Subject: Flat idler for our pull-behind mower

We need a flat-faced idler pulley with two flanges for the blade drive of our pull-behind mower. The back of the V-belt runs on it. We'll use it on new machines and sell it as a spare, 100,000 a year in all.

The belt path is fixed, so the face must be 3 1/4 in (82.55 mm) in diameter. Belts are 1/2 or 5/8 in wide. Tension reaches 300 N with up to half a turn of wrap, at up to 4,500 rpm. We expect 1,000 hours of mowing without greasing.

The pulley bolts to a flat steel arm with our 3/8 in grade 5 bolt, tightened to about 22 kN with no washer. The belt's centre line is 18 mm from the arm's face. The arm runs under the whole pulley, so anything that turns must clear it by at least 3 mm. The belt guard leaves 105 mm across, and 40 mm out from the arm, including the 6 mm bolt head. The arm's spring is matched to a pulley of no more than 0.5 kg.

It works in wet grass and dust, gets hosed down, and stands outdoors with its axle upright, so rain mustn't collect in it. Owners fit the spare themselves, so it must arrive as one unit with nothing loose.

Please aim for a factory cost under 4 dollars. The maker is a sheet-metal press shop that also turns small parts. Its dies hold a drawn diameter only to about 0.1 mm, and it can spare one assembly operator on one shift.

**Design reasoning**

## What the belt and the bolt ask

Two strands at 300 N and half a turn of wrap press on the pulley with 600 N. Round the face, the belt presses with 300 / 41.3 = 7.3 N per mm of circumference. At 4,500 rpm, 1,000 hours is 270 million turns, so the shell must be sized for repeated load.

The bolt's 22 kN is far larger than the belt load. It must pass from bolt head to arm without going through anything that turns.

## What it turns on

| Option | At the brief's limits | Result |
|---|---|---|
| Plain bronze sleeve | The guard allows 34 mm of length. Pressure times speed = π × 600 N × 75 rev/s / 34 mm = 4.2 MPa·m/s, whatever the diameter; oil-filled bronze takes about 1.8 | Overheats |
| 6200 ball bearing, 10 mm bore | (5.1 / 0.6)³ = 614 million turns, 2,270 h | Lives long enough, but with 0.24 mm round the bolt there is no room to hold spacers in its bore; they would be loose pieces |
| 6203-2RS, 17 × 40 × 12 mm | (9.6 / 0.6)³ = 4,096 million turns, 15,000 h | Chosen |

A 6202 would probably do as well, at about 8,000 h. I take the 6203 for its margin, because press fits can leave a bearing slightly preloaded. Its contact seals keep grease in and grass out.

## A shell that a press shop can make

| Option | For | Against |
|---|---|---|
| Turned from solid | One piece, true face | A 95.25 × 28.4 mm disc weighs 1.59 kg; over 1 kg becomes chips to get under 0.5 kg, which the cost aim can't bear |
| Deep cup with a separate flange disc | Unbroken face | Two sets of dies; the web is at one end, so the bearing sits beside the belt line unless the web is drawn back |
| Two identical dishes, back to back | One set of dies; webs and bearing at the belt line | A seam in the face |

I choose the two dishes. Each has a lip, a bearing pocket, a flat web, half of the belt face and a flange.

The sheet is 1.9 mm DC01. A 1/2 in belt pushed to one side rests almost wholly on one half. If its full 7.3 N/mm acted at the outer end of the flat face, 8.2 mm from the middle of the web, the wall would see 59.7 N·mm per mm and 59.7 / (1.9²/6) = 99 MPa. DC01 yields from about 140 MPa. By the same sum, 1.5 mm sheet sees about 160 MPa.

The flanges are 95.25 mm across and stand 6.35 mm above the face. They lean 12 degrees, so the room between them grows from 22.4 mm at the roots to 25.1 mm at the rims. The face is 18.3 mm across between the flange bends, enough for the 5/8 in belt. A land 1 mm wide is coined flat round each rim.

## Holding the outer ring

The outer ring turns under a load that stays put, so it creeps if it is loose. A pocket straight from the die could be 0.1 mm out. It is therefore pressed to 39.70 mm and bored, and finishes at 39.984 ±0.012 mm with its zinc. On a ring of 39.989 to 40.000 mm that gives 0.028 mm tight to 0.007 mm loose.

A circlip would need a groove about 1.25 mm deep, in a wall that is 1.76 mm thick after boring. The halves do the work instead. Each pocket is 5.95 mm deep, 0.05 mm less than half the bearing, so closing the webs draws both lips onto the ring. The lips open to 28.6 mm and leave 3.2 mm all round the still hub.

## Closing the halves without heat

Plating must come before assembly, or the bath gets into the bearing. Spot welding would then burn the zinc, so I use rivets. Eight sit on a 65 mm circle, where their heads lie on flat web. I estimate the lips' grip at up to 6 kN, to be tested. That is 750 N a rivet, or 38 MPa in a 5 mm shank, before any prying by the webs.

A 6 mm drain goes through both webs midway between two rivets, where the holes line up when one half is turned over. It empties the upper dish when the axle is upright.

## A solid path for 22 kN

One sleeve right through the bearing would carry the clamp itself and leave the inner ring held only by its press fit. Two bushings, one from each side, clamp the ring between their shoulders. Their 5.7 mm spigots stop 0.6 mm apart, so both shoulders seat.

- **Long collar:** 18 mm belt line less 6 mm of half bearing = 12 mm.
- **Short collar:** 5 mm. Shear round the spigot is 22,000 / (π × 17 × 5) = 82 MPa.
- **Brim:** 35 mm across and 1.5 mm thick, at the outer end of the short collar. A plain collar would leave the lip's opening uncovered, and rain would stand about 2 mm deep on the upper seal. The brim reaches (35 − 28.6) / 2 = 3.2 mm past the opening and sits 5 − 1.5 − 1.85 = 1.65 mm above the turning lip, so rain leaning up to 60 degrees from upright can't fall in. It needs 35 mm bar, which takes 48 g more steel a pulley than 22.2 mm bar.
- **Shoulders:** 22.2 mm across, inside the 24.4 mm inner ring. Contact starts at 18.2 mm, outside the ring's corner: 22,000 / 127 mm² = 173 MPa.
- **Under the bolt head:** between the 10.8 mm chamfer and a 13.6 mm washer face there are 53.7 mm², so 410 MPa. The steel bears about 490 MPa, so the face holds up to 26 kN. Torque tightening can scatter by a quarter, to 27.5 kN.

The spigots finish at 17.010 ±0.009 mm, which is 0.001 to 0.027 mm tight. I estimate that the fits and the bolt take about 0.019 mm of the bearing's play. C3 play (0.011 to 0.025 mm) leaves too little, so I order C4 (0.018 to 0.033 mm).

## Pieces and processes

| Piece | Count | Material | Process | What it asks of the shape |
|---|---|---|---|---|
| Pulley half | 2 | DC01, 1.9 mm | Blank, draw twice, restrike, trim, pierce, bore, tumble, zinc plate | One thickness, no undercuts, 0.15 mm a side for boring |
| Rivet | 8 | C10C | Cold head in two blows, tumble, zinc plate; upset at assembly | Rounded head, enough tail |
| Long and short bushing | 1 each | 11SMnPb30 | Turn from bar in two set-ups, tumble, zinc plate | Stock drill size, lead-in, second end faced because it is clamped |
| Bearing 6203-2RS C4 | 1 | Bought | – | Each ring pressed only on its own face |

At 200,000 halves a year the dies pay. The zinc is 8 micrometres thick. The seats are cut to allow for it: pocket 40.000 mm, spigot 16.994 mm.

## One operator, about a minute each

100,000 pulleys in some 1,650 working hours leaves about a minute apiece, so the rivets can't be set singly.

1. Put eight rivets through one half and lay it in a nest that bears on their heads.
2. Press in the bearing by its outer ring.
3. Guide the second half down over the shanks, drains in line, and press it home.
4. Clamp the webs and upset all eight tails in one stroke.
5. Press in the long bushing with the inner ring supported, then the short one against it.
6. Check spin, noise and runout.

## Check against the brief

| Target | Verdict |
|---|---|
| Face 82.55 mm | Met |
| 1/2 and 5/8 in belts | Met: 18.3 mm between the flange bends, with a groove in the middle |
| Belt line 18 mm from the arm | Met: 6 + 12 mm |
| 3 mm clear of the arm | Met: 18 − 14.2 = 3.8 mm |
| 105 mm across | Met: 95.25 mm |
| 40 mm out, with bolt head | Met: 12 + 12 + 5 + 6 = 35 mm |
| 0.5 kg | Met: halves 273, rivets 17, bushings 61, bearing 68 = 419 g |
| 600 N belt load | To be tested: 99 MPa in the wall, against 140, but the web round its holes and 270 million turns are unproven; the fatigue stress there must be worked out first |
| 22 kN bolt, no washer | Met at 22 kN: 410 MPa at the worst face, against about 490. Open at 27.5 kN, 512 MPa: the short bushing needs a stronger steel, or the buyer must confirm closer tightening |
| 1,000 h at 4,500 rpm | To be tested: 15,000 h rated with the belt central; grease, seals and a wandering belt are unproven |
| Wet and dust | To be tested: the seals against a hose, and the zinc, as 8 micrometres is thin for outdoors; 12 would need the seats cut anew |
| No standing rain | To be tested: the drain empties the upper dish, and the brim, 3.2 mm past the lip's opening and 1.65 mm above the lip, stops rain from falling in. Water that creeps or splashes under the brim would still stand up to about 2 mm deep on the upper seal, so before release tests must show that the brim keeps standing rain off it; if not, the lip needs a drain |
| Nothing loose | To be tested: the loosest spigot is only 0.001 mm tight; if it slips out, it must be bonded in |
| One operator | To be tested: the six steps aren't timed yet; if they overrun the minute, the rivets need a feeder |
| Under 4 dollars | Not costed, so open until prices for the bearing, pressing, turning, plating and assembly are added up; served by the common half, sheet in place of bar, and a standard bearing |

Weak spots, of which the first three stay open:

- The web bends leave a groove 6.2 mm wide at the face. A centred 1/2 in belt rests on only 3.2 mm each side of it. If that wears the belt, the web bends must be tighter.
- About 1% of pockets may be loose on the ring. Tighter seats would use up the bearing's play, and some bearings will already run lightly preloaded. The play left at the tightest fits must be worked out, and loose pockets sorted out or bonded to the ring.
- Rings narrower than 11.90 mm, and pockets that the die leaves too deep, get no grip from the lips, only from the bored wall. The pocket's depth needs a limit.
- Zinc scatter puts a few spigots outside their limits, so every one is gauged.
- The sheet thins to about 1.7 mm at the coined rim.

design.py (build123d, millimetres) builds the pieces and their assembly, and ends with product, the parts list, where each made piece names the folder of its shop programs. Its other words: bodies: what moves as one, the first standing still; joins: how the copies of a body hold; joints: a tree, each at 0 in the pose drawn; order: each copy with the way it comes from, and how far; show: about six seconds of the product at work; stands: false if it is held, hung or bolted down; mounted: what a wall, door or bench holds; set: formed after fitting; part_of: the larger machine; carries: the load of its use; yearly: how many are made in a year; spec: the ratings, loads, sizes and flows of such a product; tolerances: datums, sizes and fits that matter, by piece.

FILE: design.py
"""Flanged flat idler pulley: two pressed halves riveted round a sealed ball bearing."""

from math import cos, radians, tan

from build123d import *


ZINC = 8  # micrometres, clear passivated (Fe/Zn 8)
PLATING = 2 * ZINC / 1000  # what the zinc adds to a shaft and takes from a hole

# Bearing 6203-2RS (ISO 15); of its C4 play, 0.018 to 0.033, the two fits and the bolt take about 0.019
BEARING_BORE = 17
BEARING_D = 40
BEARING_W = 12
BEARING_CORNER = 0.6
INNER_RING_D = 24.4
SEAL_D = 34
SEAL_T = 1.2
SEAL_RECESS = 0.3
SEAL_RIBS = 3
RIB_PITCH = 0.6
RIB_R = 0.2
RUNNING_GAP = 0.03

# Pulley half; z = 0 is the joint between the webs
SHEET = 1.9  # 14 gauge
FACE_D = 82.55
FLANGE_D = 95.25
HALF_W = 14.2
FLANGE_LEAN = 12
FLANGE_BEND = 2.5
WEB_BEND = 1.2
RIM_LAND = 1.3  # coined flat round the outer face of the flange
RIM_BREAK = 0.3
POCKET_TIGHT = 0.016  # light press fit (M7) on the 6203 outer ring, once plated
POCKET_D = BEARING_D - POCKET_TIGHT  # finished, with its zinc
POCKET_BORED = POCKET_D + PLATING  # before zinc
POCKET_LIMIT = 0.012  # each way (IT7)
POCKET_STOCK = 0.15  # left on the wall by the die, for boring
LIP_NIP = 0.05  # the rivets draw each lip so far onto the outer ring, which then can't creep
POCKET_DEPTH = BEARING_W / 2 - LIP_NIP
POCKET_BEND = BEARING_CORNER  # restruck and bored, so that the ring reaches the lip
OPENING_D = 28.6
RIVET_CIRCLE = 65
RIVETS = 8
RIVET_HOLE = 5  # passes the rivet with the two webs 0.2 out of line
DRAIN_D = 6
DRAIN_ANGLE = 180 / RIVETS  # midway between two rivets, so a half matches one turned over

# Rivet, 3/16 in flat head
RIVET_D = 4.76
HEAD_D = 9.5
HEAD_H = 1.6
HEAD_CORNER = 0.4
TAIL_D = 7.6
TAIL_H = 2.1
TAIL_BULGE = 0.25

# Bushings; z = 0 is the shoulder
HUB_D = 22.2
LONG_COLLAR = 12
SHORT_COLLAR = 5  # carries the head of the tightened bolt
BRIM_D = 35  # on the short collar; overhangs the lip's opening, to keep rain off the upper seal
BRIM_T = 1.5  # leaves 1.65 above the turning lip
BORE = 9.8  # clears a 3/8 in bolt
SPIGOT_TIGHT = 0.01  # once plated (k7), just keeps the bushing in the 6203 inner ring until it is bolted
SPIGOT_D = BEARING_BORE + SPIGOT_TIGHT  # finished, with its zinc
SPIGOT_TURNED = SPIGOT_D - PLATING  # before zinc
SPIGOT_LIMIT = 0.009  # each way (IT7)
SPIGOT_GAP = 0.6  # lets both shoulders seat
SPIGOT_L = (BEARING_W - SPIGOT_GAP) / 2
SEAT_R = 0.5  # clears the corner of the inner ring
LEAD_L = 0.8
LEAD_ANGLE = 20
BORE_CHAMFER = 0.5
HUB_CHAMFER = 0.8


def rivet_places():
    return PolarLocations(RIVET_CIRCLE / 2, RIVETS)


def drain_place():
    return PolarLocations(RIVET_CIRCLE / 2, 1, start_angle=180 + DRAIN_ANGLE)


def make_dish(rim_d=FLANGE_D):
    """The drawn sheet before it is coined, pierced and bored: pocket, web, half of the belt face and flange."""
    pocket, depth = POCKET_BORED / 2 - POCKET_STOCK, POCKET_DEPTH
    face, rim = FACE_D / 2, rim_d / 2
    skin = SHEET / cos(radians(FLANGE_LEAN))

    def flange(r):
        return HALF_W - (FLANGE_D / 2 - RIM_LAND - r) * tan(radians(FLANGE_LEAN))

    with BuildPart() as dish:
        with BuildSketch(Plane.XZ):
            with BuildLine():
                belt_side = FilletPolyline(
                    (0, depth), (pocket, depth), (pocket, 0), (face, 0), (face, flange(face) - skin), (rim, flange(rim) - skin),
                    radius=[POCKET_BEND, WEB_BEND + SHEET, WEB_BEND + SHEET, FLANGE_BEND])
                open_side = FilletPolyline(
                    (0, depth + SHEET), (pocket + SHEET, depth + SHEET), (pocket + SHEET, SHEET), (face - SHEET, SHEET),
                    (face - SHEET, flange(face - SHEET)), (rim, flange(rim)),
                    radius=[POCKET_BEND + SHEET, WEB_BEND, WEB_BEND, FLANGE_BEND + SHEET])
                Line(belt_side @ 0, open_side @ 0)
                Line(belt_side @ 1, open_side @ 1)
            make_face()
        revolve()
    return dish.part


def make_pulley_half():
    with BuildPart() as half:
        add(make_dish())
        split(bisect_by=Plane.XY.offset(HALF_W), keep=Keep.BOTTOM)
        fillet(half.edges().filter_by(GeomType.CIRCLE).group_by(SortBy.RADIUS)[-1], RIM_BREAK)
        Hole(OPENING_D / 2)
        with rivet_places():
            Hole(RIVET_HOLE / 2)
        with drain_place():
            Hole(DRAIN_D / 2)
        with BuildSketch(Plane.XZ):  # the bored seat of the 6203 outer ring; the bend at its mouth leads the ring in
            Rectangle(POCKET_D / 2, POCKET_DEPTH, align=Align.MIN)
            fillet(vertices().sort_by_distance((POCKET_D / 2, POCKET_DEPTH))[0], POCKET_BEND)
        revolve(mode=Mode.SUBTRACT)
    return half.part


def make_rivet():
    """As set: the shank has swollen to fill its holes, and the tail is upset to a flat barrel."""
    shank, flat = RIVET_HOLE / 2, TAIL_D / 2 - TAIL_BULGE
    with BuildPart() as rivet:
        with BuildSketch(Plane.XZ):
            with BuildLine():
                Polyline((flat, SHEET), (shank, SHEET), (shank, -SHEET), (HEAD_D / 2, -SHEET), (HEAD_D / 2, -SHEET - HEAD_H),
                         (0, -SHEET - HEAD_H), (0, SHEET + TAIL_H), (flat, SHEET + TAIL_H))
                ThreePointArc((flat, SHEET + TAIL_H), (TAIL_D / 2, SHEET + TAIL_H / 2), (flat, SHEET))
            make_face()
            fillet(vertices().group_by(Axis.X)[-1], HEAD_CORNER)
        revolve()
    return rivet.part


def make_bushing(collar, brim_d=HUB_D):
    bore, spigot, hub, lead = BORE / 2, SPIGOT_D / 2, HUB_D / 2, LEAD_L * tan(radians(LEAD_ANGLE))
    brim = brim_d / 2
    step = [(hub, collar - BRIM_T), (brim, collar - BRIM_T)] if brim > hub else []  # the underside of the brim
    with BuildPart() as bushing:
        with BuildSketch(Plane.XZ):
            Polygon((bore, -SPIGOT_L), (spigot - lead, -SPIGOT_L), (spigot, LEAD_L - SPIGOT_L), (spigot, 0),
                    (hub, 0), *step, (brim, collar), (bore, collar), align=None)
            fillet(vertices().sort_by_distance((spigot, 0))[0], SEAT_R)
            chamfer(vertices().group_by(Axis.X)[0], BORE_CHAMFER)
            chamfer(vertices().sort_by_distance((brim, collar))[0], HUB_CHAMFER)
        revolve()
    return bushing.part


def make_long_bushing():
    return make_bushing(LONG_COLLAR)


def make_short_bushing():
    return make_bushing(SHORT_COLLAR, BRIM_D)


def make_inner_ring():
    with BuildPart() as ring:
        Cylinder(INNER_RING_D / 2, BEARING_W)
        Hole(BEARING_BORE / 2)
        fillet(ring.edges().filter_by(GeomType.CIRCLE).group_by(SortBy.RADIUS)[0], BEARING_CORNER)
    return ring.part


def make_outer_ring():
    with BuildPart() as ring:
        Cylinder(BEARING_D / 2, BEARING_W)
        fillet(ring.edges().filter_by(GeomType.CIRCLE), BEARING_CORNER)
        Hole(INNER_RING_D / 2 + RUNNING_GAP)
        with BuildSketch(*ring.faces().filter_by(Plane.XY)):
            Circle(SEAL_D / 2)
        extrude(amount=-SEAL_RECESS - SEAL_T, mode=Mode.SUBTRACT)
    return ring.part


def make_seal():
    with BuildPart() as seal:
        Cylinder(SEAL_D / 2, SEAL_T)
        Hole(INNER_RING_D / 2 + RUNNING_GAP)
        with BuildSketch(Plane.XZ):
            with Locations([(INNER_RING_D / 2 + (n + 1) * RIB_PITCH, SEAL_T / 2) for n in range(SEAL_RIBS)]):
                Circle(RIB_R)
        revolve()
    return seal.part


CENTRE = (0, 0, FLANGE_D / 2)
FRONT = Pos(CENTRE) * Rot(90, 0, 0)
BACK = FRONT * Rot(0, 0, DRAIN_ANGLE) * Rot(180, 0, 0) * Rot(0, 0, -DRAIN_ANGLE)  # turned over about the line through the drain hole
SHOULDER = Pos(0, 0, BEARING_W / 2)
SEAL_SEAT = Pos(0, 0, BEARING_W / 2 - SEAL_RECESS - SEAL_T / 2)

if __name__ == "__main__":
    half, rivet, seal = make_pulley_half(), make_rivet(), make_seal()
    assembly = Compound(children=[
        FRONT * half,  # Pulley half-1
        BACK * half,  # Pulley half-2
        *[FRONT * place * rivet for place in rivet_places()],  # Rivet
        FRONT * make_outer_ring(),  # Bearing outer ring-1
        FRONT * make_inner_ring(),  # Bearing inner ring-1
        *[side * SEAL_SEAT * seal for side in (FRONT, BACK)],  # Bearing seal
        FRONT * SHOULDER * make_long_bushing(),  # Long bushing-1
        BACK * SHOULDER * make_short_bushing(),  # Short bushing-1
    ])

BEARING = "sealed ball bearing 6203-2RS C4, 17 x 40 x 12, 9.6 kN"
HALVES = ["Pulley half-1", "Pulley half-2"]
ALL_RIVETS = [f"Rivet-{n + 1}" for n in range(RIVETS)]
OUTER = ["Bearing outer ring-1", "Bearing seal-1", "Bearing seal-2"]
BELT_LOAD = 600  # newtons: 300 N of belt tension at 180 degrees of wrap
BOLT_LOAD = 22000  # newtons: preload of the mower's 3/8 in grade 5 bolt

product = {
    "name": "Flanged flat idler pulley",
    "yearly": 100000,
    "part_of": "mower belt drive",
    "pieces": {
        "Pulley half": {"folder": "pulley_half", "material": "steel DC01", "finish": "zinc steel"},
        "Rivet": {"folder": "rivet", "material": "cold-heading steel C10C", "finish": "zinc steel", "set": True},
        "Long bushing": {"folder": "long_bushing", "material": "free-cutting steel 11SMnPb30", "finish": "zinc steel"},
        "Short bushing": {"folder": "short_bushing", "material": "free-cutting steel 11SMnPb30", "finish": "zinc steel"},
        "Bearing outer ring": {"bought": BEARING, "material": "bearing steel 100Cr6", "finish": "steel", "grams": 44},
        "Bearing inner ring": {"bought": BEARING, "material": "bearing steel 100Cr6", "finish": "steel"},
        "Bearing seal": {"bought": BEARING, "material": "rubber NBR", "finish": "black rubber"},
    },
    "bodies": {"hub": ["Long bushing-1", "Short bushing-1", "Bearing inner ring-1"], "wheel": HALVES + ALL_RIVETS + OUTER},
    "joins": [
        *[[half, "Bearing outer ring-1", "press"] for half in HALVES],
        *[[rivet, "Pulley half-1", "stake"] for rivet in ALL_RIVETS],
        ["Long bushing-1", "Bearing inner ring-1", "press"],
        ["Short bushing-1", "Bearing inner ring-1", "press"],
    ],
    "joints": [{"name": "spin", "type": "hinge", "on": "hub", "moves": "wheel", "at": CENTRE, "axis": [0, 1, 0]}],
    "order": [
        {"put": ["Pulley half-2"]},
        {"put": ALL_RIVETS, "from": [0, 1, 0], "travel": 30},  # their shanks pilot the second half, and are upset after it
        {"put": OUTER + ["Bearing inner ring-1"], "from": [0, -1, 0], "travel": 30},
        {"put": ["Pulley half-1"], "from": [0, -1, 0], "travel": 30},
        {"put": ["Long bushing-1"], "from": [0, -1, 0], "travel": 30},
        {"put": ["Short bushing-1"], "from": [0, 1, 0], "travel": 30},
    ],
    "show": [{"move": {"spin": 1080}, "seconds": 6, "steady": True}],
    "stands": False,
    "mounted": ["Long bushing-1"],  # the mower's bolt clamps both bushings and the inner ring to its arm
    "carries": [{"on": HALVES, "newtons": BELT_LOAD}],
    "tolerances": {  # the bearing seats, after zinc
        "Pulley half": {"features": [{"at": [POCKET_D / 2, 0, POCKET_DEPTH - 2 * POCKET_BEND], "size": [-POCKET_LIMIT, POCKET_LIMIT], "ra": 1.6}]},
        **{bushing: {"features": [{"at": [SPIGOT_D / 2, 0, -SPIGOT_L / 2], "size": [-SPIGOT_LIMIT, SPIGOT_LIMIT], "ra": 1.6}]}
           for bushing in ("Long bushing", "Short bushing")},
    },
    "spec": {
        "size": [FLANGE_D, HALF_W + BEARING_W / 2 + LONG_COLLAR, FLANGE_D],
        "grams": 419,
        "loads": [{"on": "Short bushing-1", "newtons": BOLT_LOAD, "way": [0, -1, 0]}],
    },
}
